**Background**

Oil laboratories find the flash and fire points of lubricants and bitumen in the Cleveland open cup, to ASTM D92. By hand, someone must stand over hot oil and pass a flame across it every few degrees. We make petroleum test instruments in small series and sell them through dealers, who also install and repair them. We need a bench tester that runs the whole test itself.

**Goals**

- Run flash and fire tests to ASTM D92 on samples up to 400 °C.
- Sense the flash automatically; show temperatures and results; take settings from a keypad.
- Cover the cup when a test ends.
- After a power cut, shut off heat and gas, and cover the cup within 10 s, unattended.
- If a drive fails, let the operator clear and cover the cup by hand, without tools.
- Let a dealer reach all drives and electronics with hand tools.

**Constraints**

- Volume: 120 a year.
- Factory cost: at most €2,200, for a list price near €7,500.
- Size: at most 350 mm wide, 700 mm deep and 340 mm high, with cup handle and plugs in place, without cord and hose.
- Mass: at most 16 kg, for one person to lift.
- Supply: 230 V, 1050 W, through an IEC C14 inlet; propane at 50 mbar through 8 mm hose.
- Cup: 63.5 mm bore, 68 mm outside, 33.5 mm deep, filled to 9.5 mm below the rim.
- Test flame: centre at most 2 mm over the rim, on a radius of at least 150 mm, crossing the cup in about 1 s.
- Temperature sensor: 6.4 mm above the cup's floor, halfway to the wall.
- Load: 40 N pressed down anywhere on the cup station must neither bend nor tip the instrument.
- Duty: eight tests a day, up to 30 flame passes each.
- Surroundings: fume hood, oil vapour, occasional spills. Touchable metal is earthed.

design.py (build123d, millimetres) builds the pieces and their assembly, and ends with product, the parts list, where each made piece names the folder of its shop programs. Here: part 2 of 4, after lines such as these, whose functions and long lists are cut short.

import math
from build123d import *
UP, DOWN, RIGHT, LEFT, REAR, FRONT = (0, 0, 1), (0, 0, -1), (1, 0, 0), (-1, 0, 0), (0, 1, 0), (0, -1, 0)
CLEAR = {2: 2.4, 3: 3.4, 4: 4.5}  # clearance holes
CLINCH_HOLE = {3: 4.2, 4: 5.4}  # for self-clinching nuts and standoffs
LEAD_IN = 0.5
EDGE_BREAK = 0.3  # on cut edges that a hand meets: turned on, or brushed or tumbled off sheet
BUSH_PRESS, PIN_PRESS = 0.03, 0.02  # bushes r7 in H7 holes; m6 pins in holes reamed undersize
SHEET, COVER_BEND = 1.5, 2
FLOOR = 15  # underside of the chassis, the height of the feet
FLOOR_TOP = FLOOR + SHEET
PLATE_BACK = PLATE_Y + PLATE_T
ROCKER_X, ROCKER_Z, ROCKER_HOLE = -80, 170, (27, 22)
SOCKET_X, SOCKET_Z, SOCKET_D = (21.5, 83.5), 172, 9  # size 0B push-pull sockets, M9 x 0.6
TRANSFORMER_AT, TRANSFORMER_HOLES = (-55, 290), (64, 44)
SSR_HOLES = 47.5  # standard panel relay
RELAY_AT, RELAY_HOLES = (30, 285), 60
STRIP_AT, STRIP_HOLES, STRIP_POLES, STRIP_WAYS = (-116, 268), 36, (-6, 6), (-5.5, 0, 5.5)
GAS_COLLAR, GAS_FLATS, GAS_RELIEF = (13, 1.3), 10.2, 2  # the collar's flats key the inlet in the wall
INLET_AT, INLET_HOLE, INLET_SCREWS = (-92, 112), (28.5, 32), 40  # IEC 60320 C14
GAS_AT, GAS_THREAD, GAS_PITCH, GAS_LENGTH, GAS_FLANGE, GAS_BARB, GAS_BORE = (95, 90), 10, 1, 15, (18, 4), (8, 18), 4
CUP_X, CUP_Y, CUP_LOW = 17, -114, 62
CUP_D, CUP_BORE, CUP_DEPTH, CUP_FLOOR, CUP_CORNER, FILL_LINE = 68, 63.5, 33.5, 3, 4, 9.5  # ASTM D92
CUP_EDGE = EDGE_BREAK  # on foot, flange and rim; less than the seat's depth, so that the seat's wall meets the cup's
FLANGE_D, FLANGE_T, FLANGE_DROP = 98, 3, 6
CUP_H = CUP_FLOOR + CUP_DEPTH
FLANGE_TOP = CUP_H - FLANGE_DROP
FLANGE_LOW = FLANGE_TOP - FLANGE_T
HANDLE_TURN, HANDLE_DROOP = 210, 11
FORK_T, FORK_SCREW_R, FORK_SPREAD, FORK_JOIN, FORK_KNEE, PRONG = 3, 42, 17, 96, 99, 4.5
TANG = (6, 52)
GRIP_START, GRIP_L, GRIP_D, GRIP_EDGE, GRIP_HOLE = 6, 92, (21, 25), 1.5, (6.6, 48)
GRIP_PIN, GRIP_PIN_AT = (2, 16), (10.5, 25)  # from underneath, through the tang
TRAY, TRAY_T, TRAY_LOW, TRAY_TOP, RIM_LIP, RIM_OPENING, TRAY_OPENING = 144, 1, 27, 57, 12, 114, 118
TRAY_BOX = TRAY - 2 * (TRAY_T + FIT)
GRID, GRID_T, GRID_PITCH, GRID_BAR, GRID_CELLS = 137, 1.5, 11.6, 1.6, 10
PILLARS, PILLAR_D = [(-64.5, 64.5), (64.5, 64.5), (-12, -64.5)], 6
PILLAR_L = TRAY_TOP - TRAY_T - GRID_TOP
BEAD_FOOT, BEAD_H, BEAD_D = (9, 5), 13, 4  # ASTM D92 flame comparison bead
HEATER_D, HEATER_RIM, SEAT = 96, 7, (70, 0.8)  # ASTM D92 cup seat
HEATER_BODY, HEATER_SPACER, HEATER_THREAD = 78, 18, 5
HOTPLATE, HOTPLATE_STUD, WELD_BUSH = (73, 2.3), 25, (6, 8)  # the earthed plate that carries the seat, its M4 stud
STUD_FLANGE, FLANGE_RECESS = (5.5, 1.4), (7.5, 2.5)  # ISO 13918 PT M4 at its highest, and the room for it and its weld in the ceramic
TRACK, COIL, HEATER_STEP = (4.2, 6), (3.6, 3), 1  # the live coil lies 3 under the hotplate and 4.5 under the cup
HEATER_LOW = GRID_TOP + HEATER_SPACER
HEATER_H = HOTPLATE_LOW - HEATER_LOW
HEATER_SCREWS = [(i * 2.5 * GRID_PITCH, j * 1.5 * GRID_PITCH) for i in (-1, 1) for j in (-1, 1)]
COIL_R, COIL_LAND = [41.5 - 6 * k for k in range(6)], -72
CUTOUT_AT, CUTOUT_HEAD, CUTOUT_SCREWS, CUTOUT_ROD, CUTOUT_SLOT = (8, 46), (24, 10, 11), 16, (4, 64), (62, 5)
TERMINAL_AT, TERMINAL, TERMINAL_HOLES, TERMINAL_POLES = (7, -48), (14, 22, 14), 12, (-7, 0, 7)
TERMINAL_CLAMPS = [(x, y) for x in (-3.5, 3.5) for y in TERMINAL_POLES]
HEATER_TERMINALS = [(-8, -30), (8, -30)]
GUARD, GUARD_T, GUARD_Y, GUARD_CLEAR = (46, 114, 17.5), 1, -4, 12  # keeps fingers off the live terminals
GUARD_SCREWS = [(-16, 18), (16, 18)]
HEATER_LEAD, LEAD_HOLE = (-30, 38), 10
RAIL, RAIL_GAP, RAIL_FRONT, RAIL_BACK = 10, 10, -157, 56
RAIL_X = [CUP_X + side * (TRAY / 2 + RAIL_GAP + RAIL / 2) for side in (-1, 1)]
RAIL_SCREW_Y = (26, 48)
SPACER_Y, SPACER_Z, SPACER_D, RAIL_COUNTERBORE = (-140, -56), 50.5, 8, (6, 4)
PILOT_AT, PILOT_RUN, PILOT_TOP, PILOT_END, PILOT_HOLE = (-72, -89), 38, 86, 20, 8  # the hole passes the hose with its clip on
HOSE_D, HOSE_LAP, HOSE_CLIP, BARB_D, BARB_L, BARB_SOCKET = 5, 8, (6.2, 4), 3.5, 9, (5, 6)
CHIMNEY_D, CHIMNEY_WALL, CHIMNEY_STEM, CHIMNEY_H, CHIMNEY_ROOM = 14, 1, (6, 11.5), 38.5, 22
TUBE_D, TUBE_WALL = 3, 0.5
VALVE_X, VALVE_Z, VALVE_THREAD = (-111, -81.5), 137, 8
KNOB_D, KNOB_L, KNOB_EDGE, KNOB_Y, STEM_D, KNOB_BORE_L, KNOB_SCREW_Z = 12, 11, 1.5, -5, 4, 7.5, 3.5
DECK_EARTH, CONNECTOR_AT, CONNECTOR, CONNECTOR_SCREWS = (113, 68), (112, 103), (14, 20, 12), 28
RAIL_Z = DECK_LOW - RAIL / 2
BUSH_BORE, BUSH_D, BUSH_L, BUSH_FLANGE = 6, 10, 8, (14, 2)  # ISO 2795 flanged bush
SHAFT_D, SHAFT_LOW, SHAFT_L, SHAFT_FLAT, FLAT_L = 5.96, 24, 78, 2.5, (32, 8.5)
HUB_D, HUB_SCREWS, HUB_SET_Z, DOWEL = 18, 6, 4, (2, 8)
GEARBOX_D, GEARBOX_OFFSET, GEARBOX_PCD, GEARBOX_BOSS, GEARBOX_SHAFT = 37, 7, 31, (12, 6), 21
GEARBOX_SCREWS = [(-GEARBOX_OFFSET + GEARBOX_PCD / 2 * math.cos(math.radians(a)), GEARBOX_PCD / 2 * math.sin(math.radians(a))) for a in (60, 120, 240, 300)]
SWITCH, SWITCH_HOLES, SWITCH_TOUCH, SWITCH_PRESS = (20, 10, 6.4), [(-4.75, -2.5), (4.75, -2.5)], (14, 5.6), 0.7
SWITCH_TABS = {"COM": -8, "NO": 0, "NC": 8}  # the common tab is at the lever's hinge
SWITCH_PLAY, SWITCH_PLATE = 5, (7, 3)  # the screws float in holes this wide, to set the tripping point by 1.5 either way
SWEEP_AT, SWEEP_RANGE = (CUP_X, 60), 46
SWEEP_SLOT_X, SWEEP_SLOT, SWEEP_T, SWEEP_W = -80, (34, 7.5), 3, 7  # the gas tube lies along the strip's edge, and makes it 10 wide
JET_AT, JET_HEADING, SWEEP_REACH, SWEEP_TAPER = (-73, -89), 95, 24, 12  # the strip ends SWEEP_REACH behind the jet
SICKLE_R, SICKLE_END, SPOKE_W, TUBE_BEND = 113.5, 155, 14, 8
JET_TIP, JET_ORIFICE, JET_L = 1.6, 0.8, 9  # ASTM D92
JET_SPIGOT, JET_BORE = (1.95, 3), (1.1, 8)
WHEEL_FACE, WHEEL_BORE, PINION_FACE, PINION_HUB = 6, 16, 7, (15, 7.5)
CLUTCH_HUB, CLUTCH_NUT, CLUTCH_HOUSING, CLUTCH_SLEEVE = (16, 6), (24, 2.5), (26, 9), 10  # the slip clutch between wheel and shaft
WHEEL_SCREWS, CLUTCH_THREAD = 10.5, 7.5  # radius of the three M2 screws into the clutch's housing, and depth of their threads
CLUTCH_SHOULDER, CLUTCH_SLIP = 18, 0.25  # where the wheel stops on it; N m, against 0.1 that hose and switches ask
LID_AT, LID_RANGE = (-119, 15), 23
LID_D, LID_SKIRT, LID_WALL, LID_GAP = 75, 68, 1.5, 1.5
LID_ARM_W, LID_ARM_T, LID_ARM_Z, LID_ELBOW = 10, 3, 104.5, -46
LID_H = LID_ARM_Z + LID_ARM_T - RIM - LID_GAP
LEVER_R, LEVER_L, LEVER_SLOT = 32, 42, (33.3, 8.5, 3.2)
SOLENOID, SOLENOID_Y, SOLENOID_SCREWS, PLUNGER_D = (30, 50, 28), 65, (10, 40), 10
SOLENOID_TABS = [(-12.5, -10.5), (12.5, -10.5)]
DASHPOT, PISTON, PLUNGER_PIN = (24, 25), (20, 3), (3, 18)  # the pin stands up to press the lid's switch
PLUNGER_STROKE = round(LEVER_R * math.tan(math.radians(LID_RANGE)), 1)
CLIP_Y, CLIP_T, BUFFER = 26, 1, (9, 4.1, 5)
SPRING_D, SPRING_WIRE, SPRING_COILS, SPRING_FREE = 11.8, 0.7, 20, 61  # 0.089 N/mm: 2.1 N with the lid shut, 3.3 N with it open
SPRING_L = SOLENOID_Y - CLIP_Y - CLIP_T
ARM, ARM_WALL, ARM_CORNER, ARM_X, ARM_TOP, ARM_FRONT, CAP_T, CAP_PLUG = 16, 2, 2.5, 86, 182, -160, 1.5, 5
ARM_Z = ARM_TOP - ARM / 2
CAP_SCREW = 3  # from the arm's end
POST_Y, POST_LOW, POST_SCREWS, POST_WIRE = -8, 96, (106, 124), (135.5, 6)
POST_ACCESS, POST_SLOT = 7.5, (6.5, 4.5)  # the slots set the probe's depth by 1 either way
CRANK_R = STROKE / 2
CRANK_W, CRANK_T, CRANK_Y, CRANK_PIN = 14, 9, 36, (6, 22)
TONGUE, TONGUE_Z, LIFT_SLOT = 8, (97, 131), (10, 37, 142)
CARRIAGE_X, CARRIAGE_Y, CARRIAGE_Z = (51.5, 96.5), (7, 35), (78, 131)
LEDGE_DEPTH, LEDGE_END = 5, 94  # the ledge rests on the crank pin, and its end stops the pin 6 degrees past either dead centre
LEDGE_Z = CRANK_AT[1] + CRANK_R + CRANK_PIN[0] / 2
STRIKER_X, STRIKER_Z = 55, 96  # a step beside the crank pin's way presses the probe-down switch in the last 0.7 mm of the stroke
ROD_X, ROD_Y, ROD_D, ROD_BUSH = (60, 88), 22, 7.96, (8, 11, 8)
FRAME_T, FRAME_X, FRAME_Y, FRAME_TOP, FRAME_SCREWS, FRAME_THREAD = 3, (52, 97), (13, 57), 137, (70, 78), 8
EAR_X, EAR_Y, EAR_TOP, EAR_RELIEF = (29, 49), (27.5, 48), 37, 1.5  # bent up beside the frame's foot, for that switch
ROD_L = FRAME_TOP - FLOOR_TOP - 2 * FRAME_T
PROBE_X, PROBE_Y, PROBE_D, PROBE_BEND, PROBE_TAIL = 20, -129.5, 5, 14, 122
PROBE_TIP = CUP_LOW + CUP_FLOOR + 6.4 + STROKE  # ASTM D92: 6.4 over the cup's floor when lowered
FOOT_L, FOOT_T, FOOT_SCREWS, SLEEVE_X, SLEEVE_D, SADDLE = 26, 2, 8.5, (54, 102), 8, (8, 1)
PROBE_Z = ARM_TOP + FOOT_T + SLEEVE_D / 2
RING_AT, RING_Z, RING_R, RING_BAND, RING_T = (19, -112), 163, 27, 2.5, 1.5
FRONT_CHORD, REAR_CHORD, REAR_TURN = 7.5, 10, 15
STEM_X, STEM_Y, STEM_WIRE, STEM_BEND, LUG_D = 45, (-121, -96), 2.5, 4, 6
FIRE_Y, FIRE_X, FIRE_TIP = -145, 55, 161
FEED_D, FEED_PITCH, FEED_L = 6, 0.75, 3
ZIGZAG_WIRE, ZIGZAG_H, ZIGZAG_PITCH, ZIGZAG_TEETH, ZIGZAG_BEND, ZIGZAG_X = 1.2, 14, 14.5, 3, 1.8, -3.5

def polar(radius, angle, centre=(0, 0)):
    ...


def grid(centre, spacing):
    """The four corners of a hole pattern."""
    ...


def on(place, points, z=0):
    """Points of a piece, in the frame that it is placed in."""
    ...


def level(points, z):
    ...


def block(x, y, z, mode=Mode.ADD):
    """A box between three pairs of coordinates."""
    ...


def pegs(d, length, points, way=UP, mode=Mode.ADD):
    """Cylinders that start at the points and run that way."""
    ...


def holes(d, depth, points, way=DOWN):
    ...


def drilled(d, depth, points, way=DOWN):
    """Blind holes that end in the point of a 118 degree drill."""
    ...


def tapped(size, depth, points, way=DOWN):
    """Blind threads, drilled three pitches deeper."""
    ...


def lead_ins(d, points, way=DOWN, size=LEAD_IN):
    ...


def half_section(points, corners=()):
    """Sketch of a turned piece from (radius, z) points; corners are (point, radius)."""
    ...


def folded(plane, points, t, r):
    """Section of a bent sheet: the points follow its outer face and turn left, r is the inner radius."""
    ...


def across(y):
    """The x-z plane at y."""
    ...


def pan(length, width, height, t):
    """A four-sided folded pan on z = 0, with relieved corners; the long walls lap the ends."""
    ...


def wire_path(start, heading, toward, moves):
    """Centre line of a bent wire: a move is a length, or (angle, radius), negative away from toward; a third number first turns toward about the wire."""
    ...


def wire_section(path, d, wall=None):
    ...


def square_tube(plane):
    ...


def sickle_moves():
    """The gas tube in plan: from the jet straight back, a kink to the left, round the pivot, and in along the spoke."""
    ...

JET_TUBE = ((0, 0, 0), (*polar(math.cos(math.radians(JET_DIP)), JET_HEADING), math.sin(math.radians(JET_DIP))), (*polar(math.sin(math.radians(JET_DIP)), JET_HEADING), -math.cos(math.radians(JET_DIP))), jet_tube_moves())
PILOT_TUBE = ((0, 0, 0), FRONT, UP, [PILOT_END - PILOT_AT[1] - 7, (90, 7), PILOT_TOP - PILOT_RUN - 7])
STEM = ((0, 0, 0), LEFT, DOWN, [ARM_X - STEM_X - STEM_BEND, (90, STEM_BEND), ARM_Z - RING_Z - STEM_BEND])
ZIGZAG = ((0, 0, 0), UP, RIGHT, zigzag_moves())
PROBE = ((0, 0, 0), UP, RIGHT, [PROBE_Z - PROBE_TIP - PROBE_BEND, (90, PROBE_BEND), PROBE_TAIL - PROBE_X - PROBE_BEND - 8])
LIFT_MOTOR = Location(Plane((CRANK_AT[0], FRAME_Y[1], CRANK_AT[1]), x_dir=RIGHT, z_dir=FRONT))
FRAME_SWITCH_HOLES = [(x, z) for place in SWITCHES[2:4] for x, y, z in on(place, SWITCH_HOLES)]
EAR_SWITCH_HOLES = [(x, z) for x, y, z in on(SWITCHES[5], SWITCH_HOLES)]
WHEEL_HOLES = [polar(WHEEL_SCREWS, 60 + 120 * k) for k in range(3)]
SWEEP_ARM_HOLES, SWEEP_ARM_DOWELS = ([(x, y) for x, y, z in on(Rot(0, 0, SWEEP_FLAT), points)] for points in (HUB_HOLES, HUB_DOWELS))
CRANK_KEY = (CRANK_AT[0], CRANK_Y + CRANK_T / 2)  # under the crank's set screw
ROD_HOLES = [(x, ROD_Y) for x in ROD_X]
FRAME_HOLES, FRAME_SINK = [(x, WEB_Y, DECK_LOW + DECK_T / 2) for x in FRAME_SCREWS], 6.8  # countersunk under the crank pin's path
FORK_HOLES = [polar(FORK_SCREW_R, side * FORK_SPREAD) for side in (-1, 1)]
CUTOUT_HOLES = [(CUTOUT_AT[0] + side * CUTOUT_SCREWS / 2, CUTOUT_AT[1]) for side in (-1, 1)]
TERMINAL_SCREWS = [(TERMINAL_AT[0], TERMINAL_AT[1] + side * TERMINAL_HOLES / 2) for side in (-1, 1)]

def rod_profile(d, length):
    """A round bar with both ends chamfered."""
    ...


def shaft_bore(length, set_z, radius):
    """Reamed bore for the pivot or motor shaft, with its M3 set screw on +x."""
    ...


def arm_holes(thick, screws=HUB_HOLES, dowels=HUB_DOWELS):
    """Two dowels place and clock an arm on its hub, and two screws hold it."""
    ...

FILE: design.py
def make_sweep_arm():
    """A straight blade, a sickle round the pivot that feeds out through the slot, and a spoke to the hub; the tube lies along its inner edge."""
    way, left = Vector(polar(1, JET_HEADING)), Vector(polar(1, JET_HEADING + 90))
    straight, kink, link, sickle, lead, corner, spoke = sickle_moves()

    def edge(aside, start, widen):
        beside = lambda bend: (bend[0], bend[1] - math.copysign(aside, bend[0]))
        moves = [straight - start, beside(kink), link, beside(sickle), lead + widen, beside(corner), spoke]
        return wire_path(Vector(JET_AT) - Vector(SWEEP_AT) + way * start + left * aside, way, left, moves)

    inner, outer = edge(TUBE_D / 2, SWEEP_REACH, 0), edge(TUBE_D / 2 + SWEEP_W, SWEEP_REACH + SWEEP_TAPER, SPOKE_W - SWEEP_W)
    with BuildPart() as part:
        with BuildSketch():
            with BuildLine():
                add([inner, outer])
                Polyline(inner @ 0, inner @ 0 + left * SWEEP_T, outer @ 0)
                Line(inner @ 1, outer @ 1)
            make_face()
            Circle(HUB_D / 2 + 2)
            Circle(BUSH_BORE / 2 + 0.1, mode=Mode.SUBTRACT)
        extrude(amount=SWEEP_T, dir=UP)
        arm_holes(SWEEP_T, SWEEP_ARM_HOLES, SWEEP_ARM_DOWELS)
    return part.part


def bent(path, d, wall=None):
    with BuildPart() as part:
        sweep(wire_section(path, d, wall), wire_path(*path))
    return part.part


def make_jet_tube():
    return bent(JET_TUBE, TUBE_D, TUBE_WALL)


def make_pilot_tube():
    return bent(PILOT_TUBE, TUBE_D, TUBE_WALL)


JET_PROFILE = [(0, -JET_SPIGOT[1]), (JET_SPIGOT[0] / 2, -JET_SPIGOT[1]), (JET_SPIGOT[0] / 2, 0), (TUBE_D / 2, 0), (TUBE_D / 2, 1.5), (JET_TIP / 2, JET_L), (0, JET_L)]


def make_jet():
    with BuildPart() as part:
        revolve(half_section(JET_PROFILE), Axis.Z)
        holes(JET_ORIFICE, JET_L, [(0, 0, JET_L)])
        drilled(*JET_BORE, [(0, 0, -JET_SPIGOT[1])], UP)
    return part.part


CHIMNEY_PROFILE = [(0, 0), (CHIMNEY_STEM[0] / 2, 0), (CHIMNEY_STEM[0] / 2, CHIMNEY_STEM[1]), (CHIMNEY_D / 2 - LEAD_IN, CHIMNEY_STEM[1]), (CHIMNEY_D / 2, CHIMNEY_STEM[1] + LEAD_IN), (CHIMNEY_D / 2, CHIMNEY_H), (0, CHIMNEY_H)]
CHIMNEY_AIR = (2, [(-4.5, 0), (4.5, 0)])  # air holes in its floor


def make_chimney():
    with BuildPart() as part:
        revolve(half_section(CHIMNEY_PROFILE), Axis.Z)
        holes(CHIMNEY_D - 2 * CHIMNEY_WALL, CHIMNEY_ROOM, [(0, 0, CHIMNEY_H)])
        holes(TUBE_D + 0.1, CHIMNEY_H, [(0, 0, CHIMNEY_H)])
        holes(CHIMNEY_AIR[0], CHIMNEY_H - CHIMNEY_STEM[1], level(CHIMNEY_AIR[1], CHIMNEY_H))
    return part.part


KNOB_PROFILE = [(0, 0), (KNOB_D / 2 - LEAD_IN, 0), (KNOB_D / 2, LEAD_IN), (KNOB_D / 2, KNOB_L - KNOB_EDGE), (KNOB_D / 2 - KNOB_EDGE, KNOB_L), (0, KNOB_L)]


def make_knob():
    with BuildPart() as part:
        revolve(half_section(KNOB_PROFILE), Axis.Z)
        drilled(STEM_D + 0.05, KNOB_BORE_L, [(0, 0, 0)], UP)
        holes(3, KNOB_D / 2, [(0, 0, KNOB_SCREW_Z)], RIGHT)
    return part.part


def gas_inlet_profile():
    """M10 x 1 stem with its relief, a collar, a flange, and a tail for 8 mm hose."""
    r, flange, tail, top = GAS_THREAD / 2, GAS_FLANGE[0] / 2, GAS_BARB[0] / 2, GAS_FLANGE[1] + GAS_BARB[1]
    collar, low = GAS_COLLAR[0] / 2, -GAS_COLLAR[1]
    stem = [(0, -GAS_LENGTH), (r - 0.8, -GAS_LENGTH), (r, 0.8 - GAS_LENGTH), (r, low - GAS_RELIEF), (r - 0.8, low - GAS_RELIEF), (r - 0.8, low), (collar, low), (collar, 0)]
    rim = [(flange - EDGE_BREAK, 0), (flange, EDGE_BREAK), (flange, GAS_FLANGE[1] - EDGE_BREAK), (flange - EDGE_BREAK, GAS_FLANGE[1])]
    return stem + rim + [(tail, GAS_FLANGE[1]), (tail, top - 8), (tail + 0.6, top - 6), (tail - 0.5, top), (0, top)]


def make_gas_inlet():
    with BuildPart() as part:
        revolve(half_section(gas_inlet_profile()), Axis.Z)
        holes(GAS_BORE, GAS_LENGTH + GAS_FLANGE[1] + GAS_BARB[1], [(0, 0, -GAS_LENGTH)], UP)
        for side in (-1, 1):
            block((side * GAS_FLATS / 2, side * GAS_FLATS), (-GAS_FLATS, GAS_FLATS), (-GAS_COLLAR[1], 0), Mode.SUBTRACT)
    return part.part


# Lid


LID_OUTSIDE = [(0, 0), (LID_SKIRT / 2, 0), (LID_SKIRT / 2, LID_H - LID_ARM_T), (LID_D / 2, LID_H - LID_ARM_T), (LID_D / 2, LID_H - 0.3), (LID_D / 2 - 0.3, LID_H), (0, LID_H)]


def make_lid():
    with BuildPart() as part:
        revolve(half_section(LID_OUTSIDE), Axis.Z)
        holes(LID_SKIRT - 2 * LID_WALL, LID_H - LID_WALL, [(0, 0, 0)], UP)
    return part.part


def make_lid_arm():
    elbow, lid = Vector(0, LID_ELBOW - LID_AT[1]), Vector(CUP_X - LID_AT[0], CUP_Y - LID_AT[1])
    reach, tail = lid - elbow, HUB_SCREWS + LID_ARM_W / 2
    with BuildPart() as part:
        with BuildSketch():
            with Locations((0, (tail + elbow.Y - LID_ARM_W / 2) / 2)):
                SlotOverall(tail - elbow.Y + LID_ARM_W / 2, LID_ARM_W, rotation=90)
            with Locations(Location(elbow, math.degrees(math.atan2(reach.Y, reach.X)))):
                Rectangle(reach.length, LID_ARM_W, align=(Align.MIN, Align.CENTER))
            with Locations(lid):
                Circle(LID_D / 2, mode=Mode.SUBTRACT)
            Circle(HUB_D / 2)
        extrude(amount=LID_ARM_T)
        arm_holes(LID_ARM_T)
    return part.part


def make_lid_lever():
    with BuildPart() as part:
        with BuildSketch():
            Circle(HUB_D / 2 + 0.5)
            with Locations((LEVER_L / 2, 0)):
                SlotOverall(LEVER_L, LID_ARM_W)
            with Locations((LEVER_SLOT[0], 0)):
                SlotOverall(*LEVER_SLOT[1:], mode=Mode.SUBTRACT)
            Circle(BUSH_BORE / 2 + 0.1, mode=Mode.SUBTRACT)
        extrude(amount=LID_ARM_T)
        arm_holes(LID_ARM_T)
    return part.part


def sleeve(outside, bore, length):
    with BuildPart() as part:
        pegs(outside, length, [(0, 0, 0)])
        holes(bore, length, [(0, 0, length)])
    return part.part


def make_lid_spring():
    return sleeve(SPRING_D, SPRING_D - 2 * SPRING_WIRE, SPRING_L)


# Probe lift


def make_lift_frame():
    front, back = FRAME_Y
    with BuildPart() as part:
        extrude(folded(Plane.YZ.offset(FRAME_X[0]), [(front, FLOOR_TOP), (back, FLOOR_TOP), (back, FRAME_TOP), (front, FRAME_TOP)], FRAME_T, FRAME_T), FRAME_X[1] - FRAME_X[0], dir=RIGHT)
        block(EAR_X, (EAR_Y[0], EAR_Y[0] + FRAME_T), (FLOOR_TOP, EAR_TOP))
        block(EAR_X, EAR_Y, (FLOOR_TOP, FLOOR_TOP + FRAME_T))
        for inset in (FRAME_T, 0):  # the ear's bend, inside and outside
            fillet(part.edges().sort_by_distance((sum(EAR_X) / 2, EAR_Y[0] + inset, FLOOR_TOP + inset))[0], 2 * FRAME_T - inset)
        block((EAR_X[1], FRAME_X[0]), (EAR_Y[0] + 2 * FRAME_T + EAR_RELIEF, EAR_Y[1]), (FLOOR_TOP, FLOOR_TOP + FRAME_T))
        holes(SWITCH_PLAY, FRAME_T, [(x, EAR_Y[0], z) for x, z in EAR_SWITCH_HOLES], REAR)
        holes(CLEAR[4], FRAME_TOP, level(ROD_HOLES, FRAME_TOP))
        holes(6, FRAME_T, level([CRANK_KEY], FLOOR_TOP), UP)
        holes(GEARBOX_BOSS[0] + 0.3, FRAME_T, [LIFT_MOTOR.position], FRONT)
        holes(CLEAR[3], FRAME_T, on(LIFT_MOTOR, GEARBOX_SCREWS), FRONT)
        holes(CLEAR[3], FRAME_T, FRAME_HOLES, REAR)
        lead_ins(CLEAR[3], FRAME_HOLES, REAR, (FRAME_SINK - CLEAR[3]) / 2)
        holes(SWITCH_PLAY, FRAME_T, [(x, back, z) for x, z in FRAME_SWITCH_HOLES], FRONT)
    return part.part


ROD_THREAD = 11


def make_guide_rod():
    with BuildPart() as part:
        revolve(half_section(rod_profile(ROD_D, ROD_L)), Axis.Z)
        tapped(4, ROD_THREAD, [(0, 0, ROD_L)])
        tapped(4, ROD_THREAD, [(0, 0, 0)], UP)
    return part.part


POST_BACK, TONGUE_THREAD = POST_Y + ARM / 2, 10


def make_carriage():
    """It only rests on the crank pin: it sinks by its weight, and can be lifted by its post at any time."""
    with BuildPart() as part:
        block(CARRIAGE_X, CARRIAGE_Y, CARRIAGE_Z)
        block((ARM_X - TONGUE / 2, ARM_X + TONGUE / 2), (POST_BACK, CARRIAGE_Y[0]), TONGUE_Z)
        with BuildSketch(across(CARRIAGE_Y[1])) as recess:
            with Locations((LEDGE_END, LEDGE_Z)):
                Rectangle(LEDGE_END - STRIKER_X, LEDGE_Z - CARRIAGE_Z[0], align=Align.MAX)
            fillet(recess.vertices().group_by(Axis.Y)[-1], CRANK_PIN[0] / 2)
            with Locations((STRIKER_X, STRIKER_Z)):
                Rectangle(STRIKER_X - CARRIAGE_X[0], STRIKER_Z - CARRIAGE_Z[0], align=Align.MAX)
        extrude(amount=LEDGE_DEPTH, mode=Mode.SUBTRACT)
        holes(ROD_BUSH[1], CARRIAGE_Z[1] - CARRIAGE_Z[0], level(ROD_HOLES, CARRIAGE_Z[1]))
        lead_ins(ROD_BUSH[1], level(ROD_HOLES, CARRIAGE_Z[1]))
        lead_ins(ROD_BUSH[1], level(ROD_HOLES, CARRIAGE_Z[0]), UP)
        tapped(4, TONGUE_THREAD, [(ARM_X, POST_BACK, z) for z in POST_SCREWS], REAR)
    return part.part


def crank_outline():
    with BuildSketch() as plan:
        with Locations((-CRANK_R / 2, 0)):
            SlotCenterToCenter(CRANK_R, CRANK_W)
    return plan.sketch


def make_crank():
    with BuildPart() as part:
        extrude(crank_outline(), CRANK_T)
        shaft_bore(CRANK_T, CRANK_T / 2, CRANK_W / 2)
        holes(CRANK_PIN[0] - PIN_PRESS, CRANK_T, [(-CRANK_R, 0, CRANK_T)])
        lead_ins(CRANK_PIN[0] - PIN_PRESS, [(-CRANK_R, 0, CRANK_T)], size=0.3)
        lead_ins(CRANK_PIN[0] - PIN_PRESS, [(-CRANK_R, 0, 0)], UP, 0.3)
    return part.part


MITRE = Plane((0, 0, 0), z_dir=(0, -1, 1))  # post and arm have their origin where their axes meet


def make_post():
    with BuildPart() as part:
        extrude(square_tube(Plane.XY.offset(POST_LOW - ARM_Z)), ARM_TOP - POST_LOW + 1)
        split(bisect_by=MITRE, keep=Keep.BOTTOM)
        holes(POST_ACCESS, ARM_WALL, [(0, -ARM / 2, z - ARM_Z) for z in POST_SCREWS], REAR)
        with BuildSketch(across(ARM / 2)):
            with Locations([(0, z - ARM_Z) for z in POST_SCREWS]):
                SlotOverall(*POST_SLOT, rotation=90)
        extrude(amount=ARM_WALL, mode=Mode.SUBTRACT)
        holes(POST_WIRE[1], ARM / 2, [(0, 0, POST_WIRE[0] - ARM_Z)], REAR)
    return part.part


FEEDS = (*STEM_Y, FIRE_Y)
FOOT_HOLES = [PROBE_Y + side * FOOT_SCREWS for side in (-1, 1)]


def make_probe_arm():
    with BuildPart() as part:
        extrude(square_tube(across(ARM_FRONT - POST_Y)), POST_Y - ARM_FRONT + ARM, dir=REAR)
        split(bisect_by=MITRE, keep=Keep.TOP)
        holes(FEED_D, ARM / 2, [(0, y - POST_Y, 0) for y in FEEDS], LEFT)
        holes(3, ARM / 2, [(0, y - POST_Y, 0) for y in FOOT_HOLES], UP)
        holes(2, ARM / 2, [(0, ARM_FRONT + CAP_SCREW - POST_Y, 0)], LEFT)
    return part.part


def make_probe_foot():
    with BuildPart() as part:
        with BuildSketch():
            RectangleRounded(ARM, FOOT_L, 1.5)
            with Locations((0, -FOOT_SCREWS), (0, FOOT_SCREWS)):
                Circle(CLEAR[3] / 2, mode=Mode.SUBTRACT)
        extrude(amount=FOOT_T)
    return part.part


def electrode(chord, turn, lug_y):
    """Half an ionisation ring, closed by its chord, with a lug for the stem."""
    lug, spread = (STEM_X - RING_AT[0], lug_y - RING_AT[1]), math.degrees(math.acos((chord + RING_BAND) / RING_R))
    root = Vector(max((polar(RING_R - RING_BAND / 2, turn + side * spread) for side in (-1, 1))))
    with BuildPart() as part:
        with BuildSketch():
            Circle(RING_R)
            with Locations(Location(polar(chord, turn), turn)):
                Rectangle(RING_R, 2 * RING_R, align=(Align.MIN, Align.CENTER), mode=Mode.INTERSECT)
            opening = offset(amount=-RING_BAND, kind=Kind.INTERSECTION, mode=Mode.PRIVATE)
            add(opening, mode=Mode.SUBTRACT)
            SlotCenterPoint((root + Vector(lug)) / 2, lug, LUG_D)
            with Locations(lug):
                Circle(STEM_WIRE / 2 + 0.05, mode=Mode.SUBTRACT)
        extrude(amount=RING_T)
    return part.part


def make_front_electrode():
    return electrode(FRONT_CHORD, -90, STEM_Y[0])


def make_rear_electrode():
    return electrode(REAR_CHORD, 90 + REAR_TURN, STEM_Y[1])


def make_electrode_stem():
    return bent(STEM, STEM_WIRE)


def make_zigzag():
    return bent(ZIGZAG, ZIGZAG_WIRE)


# Tray and cup


def make_tray():
    with BuildPart() as part:
        pan(TRAY_BOX, TRAY_BOX, TRAY_TOP - 2 * TRAY_T - TRAY_LOW, TRAY_T)
        with BuildSketch():
            RectangleRounded(TRAY_OPENING, TRAY_OPENING, 2)
        extrude(amount=TRAY_T, mode=Mode.SUBTRACT)
        holes(CLEAR[3], TRAY_T, level(PILLARS, TRAY_T))
        holes(CLINCH_HOLE[3], TRAY, [(-TRAY / 2, y - CUP_Y, SPACER_Z - TRAY_LOW) for y in SPACER_Y], RIGHT)
        holes(LEAD_HOLE, TRAY_T, [(HEATER_LEAD[0] - CUP_X, TRAY_BOX / 2, HEATER_LEAD[1] - TRAY_LOW)], FRONT)
    return part.part


def make_tray_rim():
    """Drawn as it is folded, lip up; it is turned over about y."""
    with BuildPart() as part:
        pan(TRAY, TRAY, RIM_LIP, TRAY_T)
        with BuildSketch():
            RectangleRounded(RIM_OPENING, RIM_OPENING, 1)
        extrude(amount=TRAY_T, mode=Mode.SUBTRACT)
        holes(CLEAR[3], TRAY_T, [(-x, y, TRAY_T) for x, y in PILLARS])
        holes(CLEAR[3], TRAY, [(-TRAY / 2, y - CUP_Y, TRAY_TOP - SPACER_Z) for y in SPACER_Y], RIGHT)
    return part.part


def make_grid():
    """It is the floor of the terminal guard, and has no opening under it."""
    middles = [(k - (GRID_CELLS - 1) / 2) * GRID_PITCH for k in range(GRID_CELLS)]
    under_heater = lambda x, y: abs(x) < 3 * GRID_PITCH and abs(y) < 2 * GRID_PITCH
    under_guard = lambda x: abs(x) < (GUARD[0] + GRID_PITCH) / 2
    with BuildPart() as part:
        with BuildSketch():
            RectangleRounded(GRID, GRID, 2)
            with Locations([(x, y) for x in middles for y in middles if not under_heater(x, y) and not under_guard(x)]):
                Rectangle(GRID_PITCH - GRID_BAR, GRID_PITCH - GRID_BAR, mode=Mode.SUBTRACT)
        extrude(amount=GRID_T)
        holes(CLEAR[3], GRID_T, level(PILLARS, GRID_T))
        holes(CLEAR[4], GRID_T, level(HEATER_SCREWS, GRID_T))
    return part.part


def make_terminal_guard():
    """Drawn as it is folded, open side up; it is turned over about y. It carries the terminal block and the cut-out, and is wired before the grid closes it."""
    roof = lambda points: [(-x, y - GUARD_Y, GUARD_T) for x, y in points]
    with BuildPart() as part:
        pan(*GUARD, GUARD_T)
        holes(CLEAR[3], GUARD_T, roof(GUARD_SCREWS + CUTOUT_HOLES + TERMINAL_SCREWS))
        holes(CLEAR[4], GUARD_T, roof([(0, 0)]))
        holes(GUARD_CLEAR, GUARD_T, roof(HEATER_TERMINALS))
        holes(LEAD_HOLE, GUARD_T, [(GUARD[0] / 2, TERMINAL_AT[1] - GUARD_Y, HEATER_LOW - HEATER_LEAD[1])], LEFT)
        with BuildSketch():  # the cut-out's rod lies in this slot, against the ceramic
            with Locations((-CUTOUT_AT[0], CUTOUT_AT[1] - (CUTOUT_HEAD[1] / 2 + CUTOUT_ROD[1]) / 2 - GUARD_Y)):
                RectangleRounded(*CUTOUT_SLOT[::-1], 1)
        extrude(amount=GUARD_T, mode=Mode.SUBTRACT)
    return part.part


def make_hotplate():
    with BuildPart() as part:
        pegs(*HOTPLATE, [(0, 0, 0)])
        holes(*SEAT, [(0, 0, HOTPLATE[1])])
    return part.part


def rail(side):
    """Square bar along y; side is -1 for the left one, which also carries the pilot."""
    half, inward = RAIL / 2, (-side, 0, 0)
    screws = [(side * half, y, SPACER_Z - RAIL_Z) for y in SPACER_Y]
    with BuildPart() as part:
        block((-half, half), (RAIL_FRONT, RAIL_BACK), (-half, half))
        holes(4, RAIL, [(0, y, half) for y in RAIL_SCREW_Y])
        holes(CLEAR[3], RAIL, screws, inward)
        holes(*RAIL_COUNTERBORE, screws, inward)
        if side < 0:
            holes(TUBE_D + 0.1, RAIL, [(PILOT_AT[0] - RAIL_X[0], PILOT_AT[1], half)])
    return part.part


def make_left_rail():
    return rail(-1)


def make_right_rail():
    return rail(1)


def make_rail_spacer():
    return sleeve(SPACER_D, CLEAR[3], RAIL_GAP)


PILLAR_THREAD = 7

def make_grid_pillar():
    with BuildPart() as part:
        revolve(half_section(rod_profile(PILLAR_D, PILLAR_L)), Axis.Z)
        tapped(3, PILLAR_THREAD, [(0, 0, PILLAR_L)])
        tapped(3, PILLAR_THREAD, [(0, 0, 0)], UP)
    return part.part


BEAD_STUD, BEAD_RELIEF, BEAD_NECK = 6, 1.5, 2.4
BEAD_PROFILE = [(0, -BEAD_STUD), (1.1, -BEAD_STUD), (1.5, 0.4 - BEAD_STUD), (1.5, -BEAD_RELIEF), (1.15, -BEAD_RELIEF), (1.15, 0), (BEAD_FOOT[0] / 2, 0), (BEAD_FOOT[0] / 2, BEAD_FOOT[1]), (BEAD_NECK / 2, BEAD_FOOT[1] + 2), (BEAD_NECK / 2, BEAD_H - BEAD_D / 2), (0, BEAD_H - BEAD_D / 2)]


def make_bead_post():
    with BuildPart() as part:
        revolve(half_section(BEAD_PROFILE), Axis.Z)
        with Locations((0, 0, BEAD_H - BEAD_D / 2)):
            Sphere(BEAD_D / 2)
    return part.part


FILL_GROOVE = (0.5, 0.3)
CUP_BELOW = [(CUP_D / 2 - CUP_EDGE, 0), (CUP_D / 2, CUP_EDGE), (CUP_D / 2, FLANGE_LOW), (FLANGE_D / 2 - CUP_EDGE, FLANGE_LOW), (FLANGE_D / 2, FLANGE_LOW + CUP_EDGE)]
CUP_ABOVE = [(CUP_D / 2 - CUP_EDGE, CUP_H), (CUP_D / 2, CUP_H - CUP_EDGE), (CUP_D / 2, FLANGE_TOP), (FLANGE_D / 2 - CUP_EDGE, FLANGE_TOP), (FLANGE_D / 2, FLANGE_TOP - CUP_EDGE)]


def make_cup():
    corner = (CUP_BORE / 2, CUP_FLOOR)
    with BuildPart() as part:
        revolve(half_section([(0, 0), *CUP_BELOW, *CUP_ABOVE[::-1], (0, CUP_H)]), Axis.Z)
        revolve(half_section([(0, CUP_FLOOR), corner, (CUP_BORE / 2, CUP_H), (0, CUP_H)], [(corner, CUP_CORNER)]), Axis.Z, mode=Mode.SUBTRACT)
        lead_ins(CUP_BORE, [(0, 0, CUP_H)], size=CUP_EDGE)
        holes(CUP_BORE + 2 * FILL_GROOVE[1], FILL_GROOVE[0], [(0, 0, CUP_H - FILL_LINE + FILL_GROOVE[0] / 2)])
        holes(3, FLANGE_T, level(FORK_HOLES, FLANGE_LOW), UP)
    return part.part


TANG_PIN = Location((FORK_KNEE, 0, 0), (0, HANDLE_DROOP, 0)) * Pos(GRIP_START + GRIP_PIN_AT[1], 0, 0)


def make_fork():
    """Two prongs under the cup's flange, and a tang that slopes down into the grip; z = 0 is its top."""
    tang_end = polar(TANG[1], -HANDLE_DROOP, (FORK_KNEE, 0))
    with BuildPart() as part:
        with BuildSketch():
            for hole in FORK_HOLES:
                prong = Vector(FORK_JOIN - 6, math.copysign(1, hole[1])) - Vector(hole)
                with Locations(Vector(hole) + prong / 2):
                    SlotCenterToCenter(prong.length, PRONG, rotation=math.degrees(math.atan2(prong.Y, prong.X)))
            with Locations(FORK_HOLES):
                Circle(4.5)
                Circle(CLEAR[3] / 2, mode=Mode.SUBTRACT)
        extrude(amount=-FORK_T)
        extrude(folded(across(-TANG[0] / 2), [tang_end, (FORK_KNEE, 0), (FORK_JOIN - 6, 0)], FORK_T, 2 * FORK_T), TANG[0], dir=REAR)
        holes(GRIP_PIN[0] + 0.1, FORK_T, [TANG_PIN.position], -TANG_PIN.z_axis.direction)
    return part.part


GRIP_PROFILE = [(0, 0), (GRIP_D[0] / 2 - 2, 0), (GRIP_D[0] / 2, 2), (GRIP_D[1] / 2, GRIP_L - GRIP_EDGE), (GRIP_D[1] / 2 - GRIP_EDGE, GRIP_L), (0, GRIP_L)]


def make_grip():
    with BuildPart() as part:
        revolve(half_section(GRIP_PROFILE), Axis.Z)
        drilled(*GRIP_HOLE, [(0, 0, 0)], UP)
        drilled(GRIP_PIN[0] - 0.05, GRIP_PIN[1] + 2, [(GRIP_PIN_AT[0] + 1, 0, GRIP_PIN_AT[1])], LEFT)
    return part.part


# Standard parts


def hexagon(across_flats, z=0):
    with BuildSketch(Plane.XY.offset(z)) as sketch:
        RegularPolygon(across_flats / 2, 6, major_radius=False)
    return sketch.sketch


def shank(d, length):
    return [(0, -length), (0.38 * d, -length), (d / 2, 0.12 * d - length), (d / 2, 0)]


def make_pan_screw(d, length):
    head, high = {2: (4, 1.6), 3: (5.6, 2.4), 4: (8, 3.1)}[d]  # ISO 7045
    with BuildPart() as part:
        revolve(half_section([*shank(d, length), (head / 2, 0), (head / 2, 0.45 * high), (0.3 * head, high), (0, high)]), Axis.Z)
        with BuildSketch(Plane.XY.offset(high)):
            Rectangle(0.9 * d, 0.2 * d)
            Rectangle(0.2 * d, 0.9 * d)
        extrude(amount=-0.55 * high, mode=Mode.SUBTRACT)
    return part.part


def make_cap_screw(d, length):
    head, key = {3: (5.5, 2.5), 4: (7, 3)}[d]  # ISO 4762
    with BuildPart() as part:
        revolve(half_section([*shank(d, length), (head / 2, 0), (head / 2, 0.9 * d), (0.45 * head, d), (0, d)]), Axis.Z)
        extrude(hexagon(key, d), -0.55 * d, mode=Mode.SUBTRACT)
    return part.part


def make_button_screw(d, length):
    head, high, key = {3: (5.7, 1.65, 2), 4: (7.6, 2.2, 2.5)}[d]  # ISO 7380
    with BuildPart() as part:
        revolve(half_section([*shank(d, length), (head / 2, 0), (head / 2, 0.15 * high), (0.45 * head, 0.4 * high), (0.2 * head, high), (0, high)]), Axis.Z)
        extrude(hexagon(key, high), -0.6 * high, mode=Mode.SUBTRACT)
    return part.part


def make_sunk_screw(length):
    with BuildPart() as part:
        revolve(half_section([*shank(3, length)[:-1], (1.5, -1.86), (3.36, 0), (0, 0)]), Axis.Z)  # ISO 10642 M3
        extrude(hexagon(2), -1.2, mode=Mode.SUBTRACT)
    return part.part


def make_set_screw(length):
    with BuildPart() as part:
        revolve(half_section([*shank(3, length), (0, 0)]), Axis.Z)
        extrude(hexagon(1.5), -0.39 * length, mode=Mode.SUBTRACT)
    return part.part


def make_thumb_screw():
    with BuildPart() as part:
        revolve(half_section([*shank(3, 6), (3, 0), (3, 5), (6, 5), (6, 7.5), (0, 7.5)]), Axis.Z)  # DIN 464
    return part.part


def make_nut(d, across_flats, high):
    with BuildPart() as part:
        extrude(hexagon(across_flats), high)
        holes(d, high, [(0, 0, high)])
    return part.part


def make_clinch_nut(d):
    body, high = {3: (6.3, 1.5), 4: (7.9, 2)}[d]
    with BuildPart() as part:
        revolve(half_section([(d / 2, -0.9), (CLINCH_HOLE[d] / 2, -0.9), (CLINCH_HOLE[d] / 2, 0), (body / 2, 0), (body / 2, high), (d / 2, high)]), Axis.Z)
    return part.part


def make_pin(d, length):
    with BuildPart() as part:
        pegs(d, length, [(0, 0, 0)])
        chamfer(part.edges().filter_by(GeomType.CIRCLE), d / 10)
    return part.part


def make_hex_spacer(length):
    with BuildPart() as part:
        extrude(hexagon(7), length)
        pegs(4, 8, [(0, 0, length)])
        holes(4, 12, [(0, 0, 0)], UP)
    return part.part


def make_flanged_bush():
    (flange, thick), r = BUSH_FLANGE, (BUSH_D + BUSH_PRESS) / 2
    with BuildPart() as part:
        revolve(half_section([(BUSH_BORE / 2, thick - BUSH_L), (r - 0.3, thick - BUSH_L), (r, thick - BUSH_L + 0.3), (r, 0), (flange / 2, 0), (flange / 2, thick), (BUSH_BORE / 2, thick)]), Axis.Z)
    return part.part


def make_e_clip(outside, groove, thick):
    with BuildPart() as part:
        with BuildSketch():
            Circle(outside / 2)
            Circle(groove / 2, mode=Mode.SUBTRACT)
            Rectangle(outside / 2, 0.85 * groove, align=(Align.MIN, Align.CENTER), mode=Mode.SUBTRACT)
        extrude(amount=thick)
    return part.part


def make_foot():
    with BuildPart() as part:
        revolve(half_section([(CLEAR[4] / 2, 0), (12.5, 0), (11, -FLOOR), (5, -FLOOR), (5, -5), (CLEAR[4] / 2, -5)]), Axis.Z)
    return part.part


def make_grommet(hole, bore, sheet):
    r, lip = hole / 2, hole / 2 + 2
    with BuildPart() as part:
        revolve(half_section([(bore / 2, -1.5), (lip, -1.5), (lip, 0), (r, 0), (r, sheet), (lip, sheet), (lip, sheet + 1.5), (bore / 2, sheet + 1.5)]), Axis.Z)
    return part.part


def make_hose_clip():
    return sleeve(HOSE_CLIP[0], BARB_D - 0.04, HOSE_CLIP[1])


def make_hose_tail():
    """Three barbs on a socket; z = 0 is the end of the tube."""
    (outside, long), r, step = BARB_SOCKET, BARB_D / 2, BARB_L / 3
    barbs = [p for k in range(3) for z in [1 + k * step] for p in ((r, z), (r, z + 1), (r - 0.35, z + step))]
    with BuildPart() as part:
        revolve(half_section([(0, 1 - long), (outside / 2, 1 - long), (outside / 2, 1), *barbs, (0, 1 + BARB_L)]), Axis.Z)
        holes(TUBE_D + 0.1, long, [(0, 0, 0)])
        holes(TUBE_D - 2 * TUBE_WALL, 1 + BARB_L, [(0, 0, 0)], UP)
    return part.part


def make_arm_cap():
    with BuildPart() as part:
        with BuildSketch():
            RectangleRounded(ARM, ARM, 1)
        extrude(amount=CAP_T)
        with BuildSketch():
            RectangleRounded(ARM - 2 * ARM_WALL + 0.04, ARM - 2 * ARM_WALL + 0.04, 1)
        extrude(amount=-CAP_PLUG)
        holes(ARM - 3 * ARM_WALL, CAP_PLUG, [(0, 0, 0)])
        holes(CLEAR[2], ARM / 2, [(0, 0, -CAP_SCREW)], LEFT)
    return part.part


def make_saddle():
    """Drawn as it sits, sprung over the probe's sleeve."""
    (wide, thick), r = SADDLE, SLEEVE_D / 2 - 0.02
    with BuildPart() as part:
        with BuildSketch(Plane.YZ):
            Rectangle(FOOT_L - 1, thick, align=(Align.CENTER, Align.MIN))
            for half, mode in ((r + thick, Mode.ADD), (r, Mode.SUBTRACT)):
                Rectangle(2 * half, SLEEVE_D / 2, align=(Align.CENTER, Align.MIN), mode=mode)
                with Locations((0, SLEEVE_D / 2)):
                    Circle(half, mode=mode)
            split(bisect_by=Plane.XZ, keep=Keep.BOTTOM)
        extrude(amount=wide / 2, both=True)
        holes(CLEAR[3], thick, [(0, side * FOOT_SCREWS, thick) for side in (-1, 1)])
    return part.part


def make_lead_bush():
    r = LEAD_HOLE / 2 - 0.1
    with BuildPart() as part:
        revolve(half_section([(3.2, -2), (6.5, -2), (6.5, 0), (r, 0), (r, GUARD_T + 3), (3.2, GUARD_T + 3)]), Axis.Z)
    return part.part


# Bought units


GEARBOX_L, MOTOR_L = 29, 30


def make_gearmotor():
    middle = (-GEARBOX_OFFSET, 0)
    with BuildPart() as part:
        pegs(GEARBOX_D, GEARBOX_L, [(*middle, 0)], DOWN)
        pegs(34, MOTOR_L, [(*middle, -GEARBOX_L)], DOWN)
        pegs(10, 2.5, [(*middle, -GEARBOX_L - MOTOR_L)], DOWN)
        pegs(2.8, 5, [(-GEARBOX_OFFSET, side * 12, -GEARBOX_L - MOTOR_L) for side in (-1, 1)], DOWN)
        pegs(*GEARBOX_BOSS, [(0, 0, 0)])
        holes(BUSH_BORE + 0.04, 14, [(0, 0, GEARBOX_BOSS[1])])
        holes(3, 6, level(GEARBOX_SCREWS, 0))
    return part.part


def make_gearmotor_shaft():
    with BuildPart() as part:
        pegs(5.98, GEARBOX_SHAFT + 7.9, [(0, 0, -7.9)])
        chamfer(part.edges().sort_by(Axis.Z)[-1], 0.3)
        block((SHAFT_FLAT, 4), (-4, 4), (GEARBOX_BOSS[1] + 1, GEARBOX_SHAFT), Mode.SUBTRACT)
    return part.part


def make_clutch_hub():
    """Its nut sets the springs on the friction plates, which lie inside the housing."""
    with BuildPart() as part:
        pegs(*CLUTCH_HUB, [(0, 0, 0)])
        pegs(*CLUTCH_NUT, [(0, 0, CLUTCH_HUB[1])])
        pegs(CLUTCH_SLEEVE, CLUTCH_SHOULDER + WHEEL_FACE, [(0, 0, 0)])
        shaft_bore(CLUTCH_SHOULDER + WHEEL_FACE, CLUTCH_HUB[1] / 2, CLUTCH_HUB[0] / 2)
    return part.part


def make_clutch_housing():
    with BuildPart() as part:
        pegs(*CLUTCH_HOUSING, [(0, 0, CLUTCH_SHOULDER)], DOWN)
        pegs(WHEEL_BORE - 0.05, WHEEL_FACE, [(0, 0, CLUTCH_SHOULDER)])
        chamfer(part.edges().group_by(Axis.Z)[-1], LEAD_IN)
        holes(CLUTCH_SLEEVE + 0.04, CLUTCH_SHOULDER + WHEEL_FACE, [(0, 0, 0)], UP)
        holes(2, CLUTCH_THREAD, level(WHEEL_HOLES, CLUTCH_SHOULDER))
    return part.part


PLUNGER_END = 20  # how far the core stands in the frame when released


def make_solenoid():
    wide, long, high = SOLENOID
    with BuildPart() as part:
        block((-wide / 2, wide / 2), (0, long), (-high / 2, high / 2))
        block((-wide / 2, wide / 2), (3, long - 3), (3.5 - high / 2, high / 2 - 5), Mode.SUBTRACT)
        pegs(24, long - 6, [(0, 3, 0)], REAR)
        pegs(2.5, 5, [(x, long, z) for x, z in SOLENOID_TABS], REAR)
        holes(PLUNGER_D + 0.1, PLUNGER_END + PLUNGER_STROKE, [(0, 0, 0)], REAR)
        holes(4.1, long, [(0, 0, 0)], REAR)
        holes(3, 5, [(0, y, high / 2) for y in SOLENOID_SCREWS])
    return part.part


def make_plunger():
    nose, pin, clip = LID_AT[1] - 5 - SOLENOID_Y, LID_AT[1] - SOLENOID_Y, CLIP_Y - SOLENOID_Y
    with BuildPart() as part:
        pegs(PLUNGER_D, PLUNGER_END - nose, [(0, nose, 0)], REAR)
        holes(PLUNGER_D, CLIP_T + 0.05, [(0, clip, 0)], REAR)
        pegs(8, CLIP_T + 0.05, [(0, clip, 0)], REAR)
        pegs(4, SOLENOID[1] + BUFFER[2], [(0, 0, 0)], REAR)
        pegs(*PISTON, [(0, SOLENOID[1] + BUFFER[2], 0)], REAR)
        block((-PLUNGER_D, PLUNGER_D), (nose, pin + 9), (-2, 2), Mode.SUBTRACT)
        holes(3, PLUNGER_D, [(0, pin, PLUNGER_D / 2)])
    return part.part


def make_dashpot():
    """The cylinder on the solenoid's tail, with its bleed screw."""
    with BuildPart() as part:
        pegs(*DASHPOT, [(0, 0, 0)])
        pegs(6, 3, [(0, 0, DASHPOT[1])])
        holes(PISTON[0] + 0.1, DASHPOT[1] - 2, [(0, 0, 0)], UP)
        holes(1, 5, [(0, 0, DASHPOT[1] + 3)])
    return part.part


def make_limit_switch():
    with BuildPart() as part:
        Box(*SWITCH)
        with Locations([(x, -6.5) for x in SWITCH_TABS.values()]):
            Box(0.6, 3.5, 2.8)
        with Locations((-2.5, 5.2)):
            Box(2, 1, 3)
        block((-9, -8.7), (1, 5), (-2, 2), Mode.SUBTRACT)
        holes(2.3, SWITCH[2], level(SWITCH_HOLES, SWITCH[2] / 2))
    return part.part


def make_switch_lever():
    """Drawn at the point where the switch trips."""
    tip, top = SWITCH_TOUCH[0] + 1, SWITCH_TOUCH[1] + SWITCH_PRESS
    with BuildPart() as part:
        with BuildSketch():
            Polygon((-9, 1), (-8.7, 1), (-8.7, 5.7), (10, top - 0.3), (tip, top - 0.3), (tip, top), (10, top), (-9, 6), align=None)
        extrude(amount=2, both=True)
    return part.part


VALVE_L, VALVE_BARBS = 24, [(-4, 0), (4, 0)]


def make_needle_valve():
    with BuildPart() as part:
        block((-8, 8), (-7, 7), (-VALVE_L, 0))
        pegs(VALVE_THREAD, 8, [(0, 0, 0)])
        pegs(BARB_D, BARB_L, level(VALVE_BARBS, -VALVE_L), DOWN)
        holes(STEM_D + 0.04, 20, [(0, 0, 8)])
        holes(2, 22, level(VALVE_BARBS, -VALVE_L - BARB_L), UP)
    return part.part


def make_valve_stem():
    top = PLATE_BACK - KNOB_Y + KNOB_BORE_L - 0.5
    with BuildPart() as part:
        pegs(STEM_D, top + 11.9, [(0, 0, -11.9)])
        block((STEM_D / 2 - 0.5, STEM_D), (-STEM_D, STEM_D), (9, top), Mode.SUBTRACT)
    return part.part


GAS_VALVE_L = 32


def make_gas_valve():
    with BuildPart() as part:
        block((-10, 10), (-10, 10), (-GAS_VALVE_L, 0))
        pegs(22, 28, [(0, 10, -GAS_VALVE_L / 2)], REAR)
        pegs(3, 6, [(x, 38, -GAS_VALVE_L / 2) for x in (-5, 5)], REAR)
        holes(GAS_THREAD, 9, [(0, 0, 0)])
        holes(5, 7, [(0, 0, -GAS_VALVE_L)], UP)
        holes(2.5, GAS_VALVE_L, [(0, 0, 0)])
    return part.part


def make_gas_branch():
    with BuildPart() as part:
        block((-8, 8), (-4, 4), (0, 10))
        pegs(5, 5, [(0, 0, 0)], DOWN)
        pegs(BARB_D, BARB_L, level(VALVE_BARBS, 10))
        holes(2.5, 11, [(0, 0, -5)], UP)
        holes(2, 15, level(VALVE_BARBS, 4), UP)
        holes(2.2, 11, [(-5.5, 0, 4.5)], RIGHT)
    return part.part


PRIMARY, SECONDARY, WINDING_TOP = [(-15, 21), (15, 21)], [(-5, -21), (5, -21)], 54


def make_transformer():
    with BuildPart() as part:
        block((-39, 39), (-29, 29), (0, 2))
        block((-39, 39), (-14, 14), (2, 67))
        with BuildSketch(Plane.XY.offset(15)):
            RectangleRounded(50, 54, 8)
        extrude(amount=39)
        pegs(3, 8, level(PRIMARY + SECONDARY, WINDING_TOP))
        holes(CLEAR[4], 2, level(grid((0, 0), TRANSFORMER_HOLES), 2))
    return part.part


def make_heater_relay():
    with BuildPart() as part:
        block((-22.5, 22.5), (-29, 29), (0, 22))
        for side in (-1, 1):
            block((-5.5, 5.5), (side * 18, side * 29), (3, 22), Mode.SUBTRACT)
        pegs(8, 3, level(grid((0, 0), (28, 44)), 22))
        holes(CLEAR[4], 3, [(0, side * SSR_HOLES / 2, 3) for side in (-1, 1)])
    return part.part


def make_safety_relay():
    with BuildPart() as part:
        block((-25, 25), (-16.5, 16.5), (0, 40))
        block((-35, 35), (-8, 8), (0, 2))
        with Locations((0, 0, 44)), GridLocations(17, 7, 3, 2):
            Box(6.3, 0.8, 8)
        holes(CLEAR[4], 2, [(side * RELAY_HOLES / 2, 0, 2) for side in (-1, 1)])
    return part.part


def make_terminal_strip():
    with BuildPart() as part:
        block((-9, 9), (-23, 23), (0, 3))
        block((-9, 9), (-14, 14), (3, 15))
        holes(3.5, 2, [(x, y, 15) for x in STRIP_WAYS for y in STRIP_POLES])
        holes(CLEAR[3], 3, [(0, side * STRIP_HOLES / 2, 3) for side in (-1, 1)])
    return part.part


def make_earth_tag():
    with BuildPart() as part:
        pegs(9, 0.8, [(0, 0, 0)])
        block((-14, 14), (-3.15, 3.15), (0, 0.8))
        block((-3.15, 3.15), (-14, 14), (0, 0.8))
        holes(4.3, 0.8, [(0, 0, 0.8)])
    return part.part


def make_ring_terminal():
    with BuildPart() as part:
        pegs(8, 0.8, [(0, 0, 0)])
        block((-1.5, 1.5), (-7, 0), (0, 0.8))
        pegs(3.2, 5, [(0, -7, 0.4)], FRONT)
        holes(4.3, 0.8, [(0, 0, 0.8)])
    return part.part


def make_arm_connector():
    wide, long, high = CONNECTOR
    with BuildPart() as part:
        block((-wide / 2, wide / 2), (-long / 2, long / 2), (0, high))
        block((-wide / 2, wide / 2), (-CONNECTOR_SCREWS / 2 - 4, CONNECTOR_SCREWS / 2 + 4), (0, 3))
        block((-0.2, 0.2), (-long / 2, long / 2), (high - 1, high), Mode.SUBTRACT)
        holes(CLEAR[3], 3, [(0, side * CONNECTOR_SCREWS / 2, 3) for side in (-1, 1)])
    return part.part


INLET_L = 45


def make_mains_inlet():
    with BuildPart() as part:
        with BuildSketch():
            RectangleRounded(INLET_SCREWS + 10, 36, 5)
        extrude(amount=3)
        with BuildSketch():
            RectangleRounded(INLET_HOLE[0] - 0.5, INLET_HOLE[1] - 0.5, 2)
        extrude(amount=-INLET_L)
        with Locations([(x, 0, -INLET_L - 4) for x in (-8, 0, 8)]):
            Box(0.8, 6.3, 8)
        block((-12, 12), (-3, 13), (-14, 3), Mode.SUBTRACT)
        block((-12, 12), (-14, -6), (3, 4))  # fuse drawer
        holes(CLEAR[3], 3, [(side * INLET_SCREWS / 2, 0, 3) for side in (-1, 1)])
    return part.part


def make_cord_plug():
    with BuildPart() as part:
        block((-12.02, 12.02), (-3.02, 13.02), (-14, 6))
        block((-13, 13), (-4, 14), (6, 28))
        pegs(11, 22, [(-13, 5, 19)], LEFT)
    return part.part


def make_wall_plug():
    with BuildPart() as part:
        pegs(36, 20, [(0, 0, 18)], LEFT)
        pegs(12, 20, [(0, 0, 18)], RIGHT)
        pegs(4.8, 19, [(-20, side * 9.5, 18) for side in (-1, 1)], LEFT)
    return part.part


def make_mains_switch():
    half = ROCKER_HOLE[0] / 2 - 0.1
    with BuildPart() as part:
        with BuildSketch():
            RectangleRounded(30, 25, 1)
        extrude(amount=2)
        block((-half, half), (0.1 - ROCKER_HOLE[1] / 2, ROCKER_HOLE[1] / 2 - 0.1), (-18, 0))
        with BuildSketch(Plane.XZ):  # catches behind the wall
            Polygon((-half, -7), (half, -7), (half + 0.5, -SHEET - 0.05), (-half - 0.5, -SHEET - 0.05), align=None)
        extrude(amount=4, both=True)
        for side in (-1, 1):
            block((side * (half - 2), side * (half - 1)), (-5, 5), (-14, 0), Mode.SUBTRACT)
        with Locations((0, 0, -22)), GridLocations(12, 11, 2, 2):
            Box(6.3, 0.8, 8)
        block((-9.5, 9.5), (-10, 10), (-2, 2), Mode.SUBTRACT)
    return part.part


def make_rocker():
    with BuildPart() as part:
        with BuildSketch(Plane.YZ):
            Polygon((-9.8, -2), (9.8, -2), (9.8, 2.5), (0, 3), (-9.8, 6), align=None)
        extrude(amount=9.3, both=True)
    return part.part


SOCKET_L, PLUG_L = 18, 27


def make_sensor_socket():
    with BuildPart() as part:
        revolve(half_section([(0, -SOCKET_L), (3.5, -SOCKET_L), (3.5, -10), (SOCKET_D / 2, -10), (SOCKET_D / 2, 0), (5.25, 0), (5, 1.2), (3.5, 1.2), (3.5, -7), (0, -7)]), Axis.Z)
    return part.part


def make_probe_plug():
    with BuildPart() as part:
        revolve(half_section([(0, -7), (3.5, -7), (3.5, 1.2), (4.5, 1.2), (4.5, 16), (3.8, 17), (3.8, 21), (2.5, PLUG_L), (0, PLUG_L)]), Axis.Z)
    return part.part


def make_probe():
    with BuildPart() as part:
        sweep(wire_section(PROBE, PROBE_D), wire_path(*PROBE))
        fillet(part.edges().sort_by(Axis.Z)[0], 2)
        pegs(SLEEVE_D, SLEEVE_X[1] - SLEEVE_X[0], [(SLEEVE_X[0] - PROBE_X, 0, PROBE_Z - PROBE_TIP)], RIGHT)
        pegs(PROBE_D + 1.5, 6, [(PROBE_TAIL - PROBE_X - 8, 0, PROBE_Z - PROBE_TIP)], LEFT)  # ferrule on the lead
    return part.part


def make_feedthrough():
    """A gland: its cap nut squeezes a split ceramic insert on the pin."""
    with BuildPart() as part:
        pegs(FEED_D, FEED_L + 6, [(0, 0, -FEED_L)])
        extrude(hexagon(8), 2)
        extrude(hexagon(7, 2.5), 3)
        holes(STEM_WIRE - 0.04, FEED_L + 6, [(0, 0, -FEED_L)], UP)
    return part.part


def coil_track(width):
    """Rings joined end to end, turn and turn about, on either side of a land."""
    with BuildSketch() as sketch:
        for r in COIL_R:
            Circle(r + width / 2)
            Circle(r - width / 2, mode=Mode.SUBTRACT)
        with Locations(Location((0, 0), COIL_LAND)):
            Rectangle(HEATER_D, 5, align=(Align.MIN, Align.CENTER), mode=Mode.SUBTRACT)
            with Locations([(r - 3.3, (-1) ** k * (2.5 + width / 2)) for k, r in enumerate(COIL_R[:-1])]):
                Rectangle(7, width)
    return sketch.sketch


def make_heater_former():
    """Its middle stands proud and carries the hotplate."""
    top = HEATER_H - HEATER_STEP
    with BuildPart() as part:
        pegs(HEATER_BODY, top, [(0, 0, 0)])
        pegs(HEATER_D, HEATER_RIM, [(0, 0, top)], DOWN)
        fillet(part.edges().filter_by(GeomType.CIRCLE).group_by(SortBy.RADIUS)[-1], 1.5)
        pegs(2 * COIL_R[1], HEATER_STEP, [(0, 0, top)])
        holes(4.2, HEATER_H, [(0, 0, HEATER_H)])
        holes(*FLANGE_RECESS, [(0, 0, HEATER_H)])
        extrude(Pos(0, 0, HEATER_H) * coil_track(TRACK[0]), TRACK[1], dir=DOWN, mode=Mode.SUBTRACT)
        pegs(4, 6, level(HEATER_TERMINALS, 0), DOWN)
        holes(4, HEATER_THREAD, level(HEATER_SCREWS, 0), UP)
        holes(3, HEATER_THREAD, level(GUARD_SCREWS, 0), UP)
    return part.part


def make_heater_coil():
    with BuildPart() as part:
        extrude(coil_track(COIL[0]), COIL[1], dir=UP)
        with Locations((0, 0, COIL[1])), PolarLocations((COIL_R[0] + COIL_R[1]) / 2, 90, start_angle=COIL_LAND + 2):  # turns of the outer rings
            Box(10.5, 1, 3, mode=Mode.SUBTRACT)
    return part.part


CUTOUT_TABS, CUTOUT_TAB_Z = [(side * 9, -CUTOUT_HEAD[1] / 2 - 6) for side in (-1, 1)], 2 - CUTOUT_HEAD[2]


def make_cutout():
    """A steatite head, and a rod that lies along the heater's underside."""
    wide, long, high = CUTOUT_HEAD
    with BuildPart() as part:
        block((-wide / 2, wide / 2), (-long / 2, long / 2), (-high, 0))
        pegs(CUTOUT_ROD[0], CUTOUT_ROD[1] - long / 2, [(0, -long / 2, GUARD_T - CUTOUT_ROD[0] / 2)], FRONT)
        pegs(2.5, 6, level(CUTOUT_TABS, CUTOUT_TAB_Z), REAR)
        holes(3, 7, [(side * CUTOUT_SCREWS / 2, 0, 0) for side in (-1, 1)])
    return part.part


def make_heater_terminal():
    """It hangs from z = 0, with its clamp screws facing down."""
    wide, long, high = TERMINAL
    with BuildPart() as part:
        block((-wide / 2, wide / 2), (-long / 2, long / 2), (-high, 0))
        holes(3, 7, [(0, side * TERMINAL_HOLES / 2, 0) for side in (-1, 1)])
        holes(4, 3, level(TERMINAL_CLAMPS, -high), UP)
    return part.part
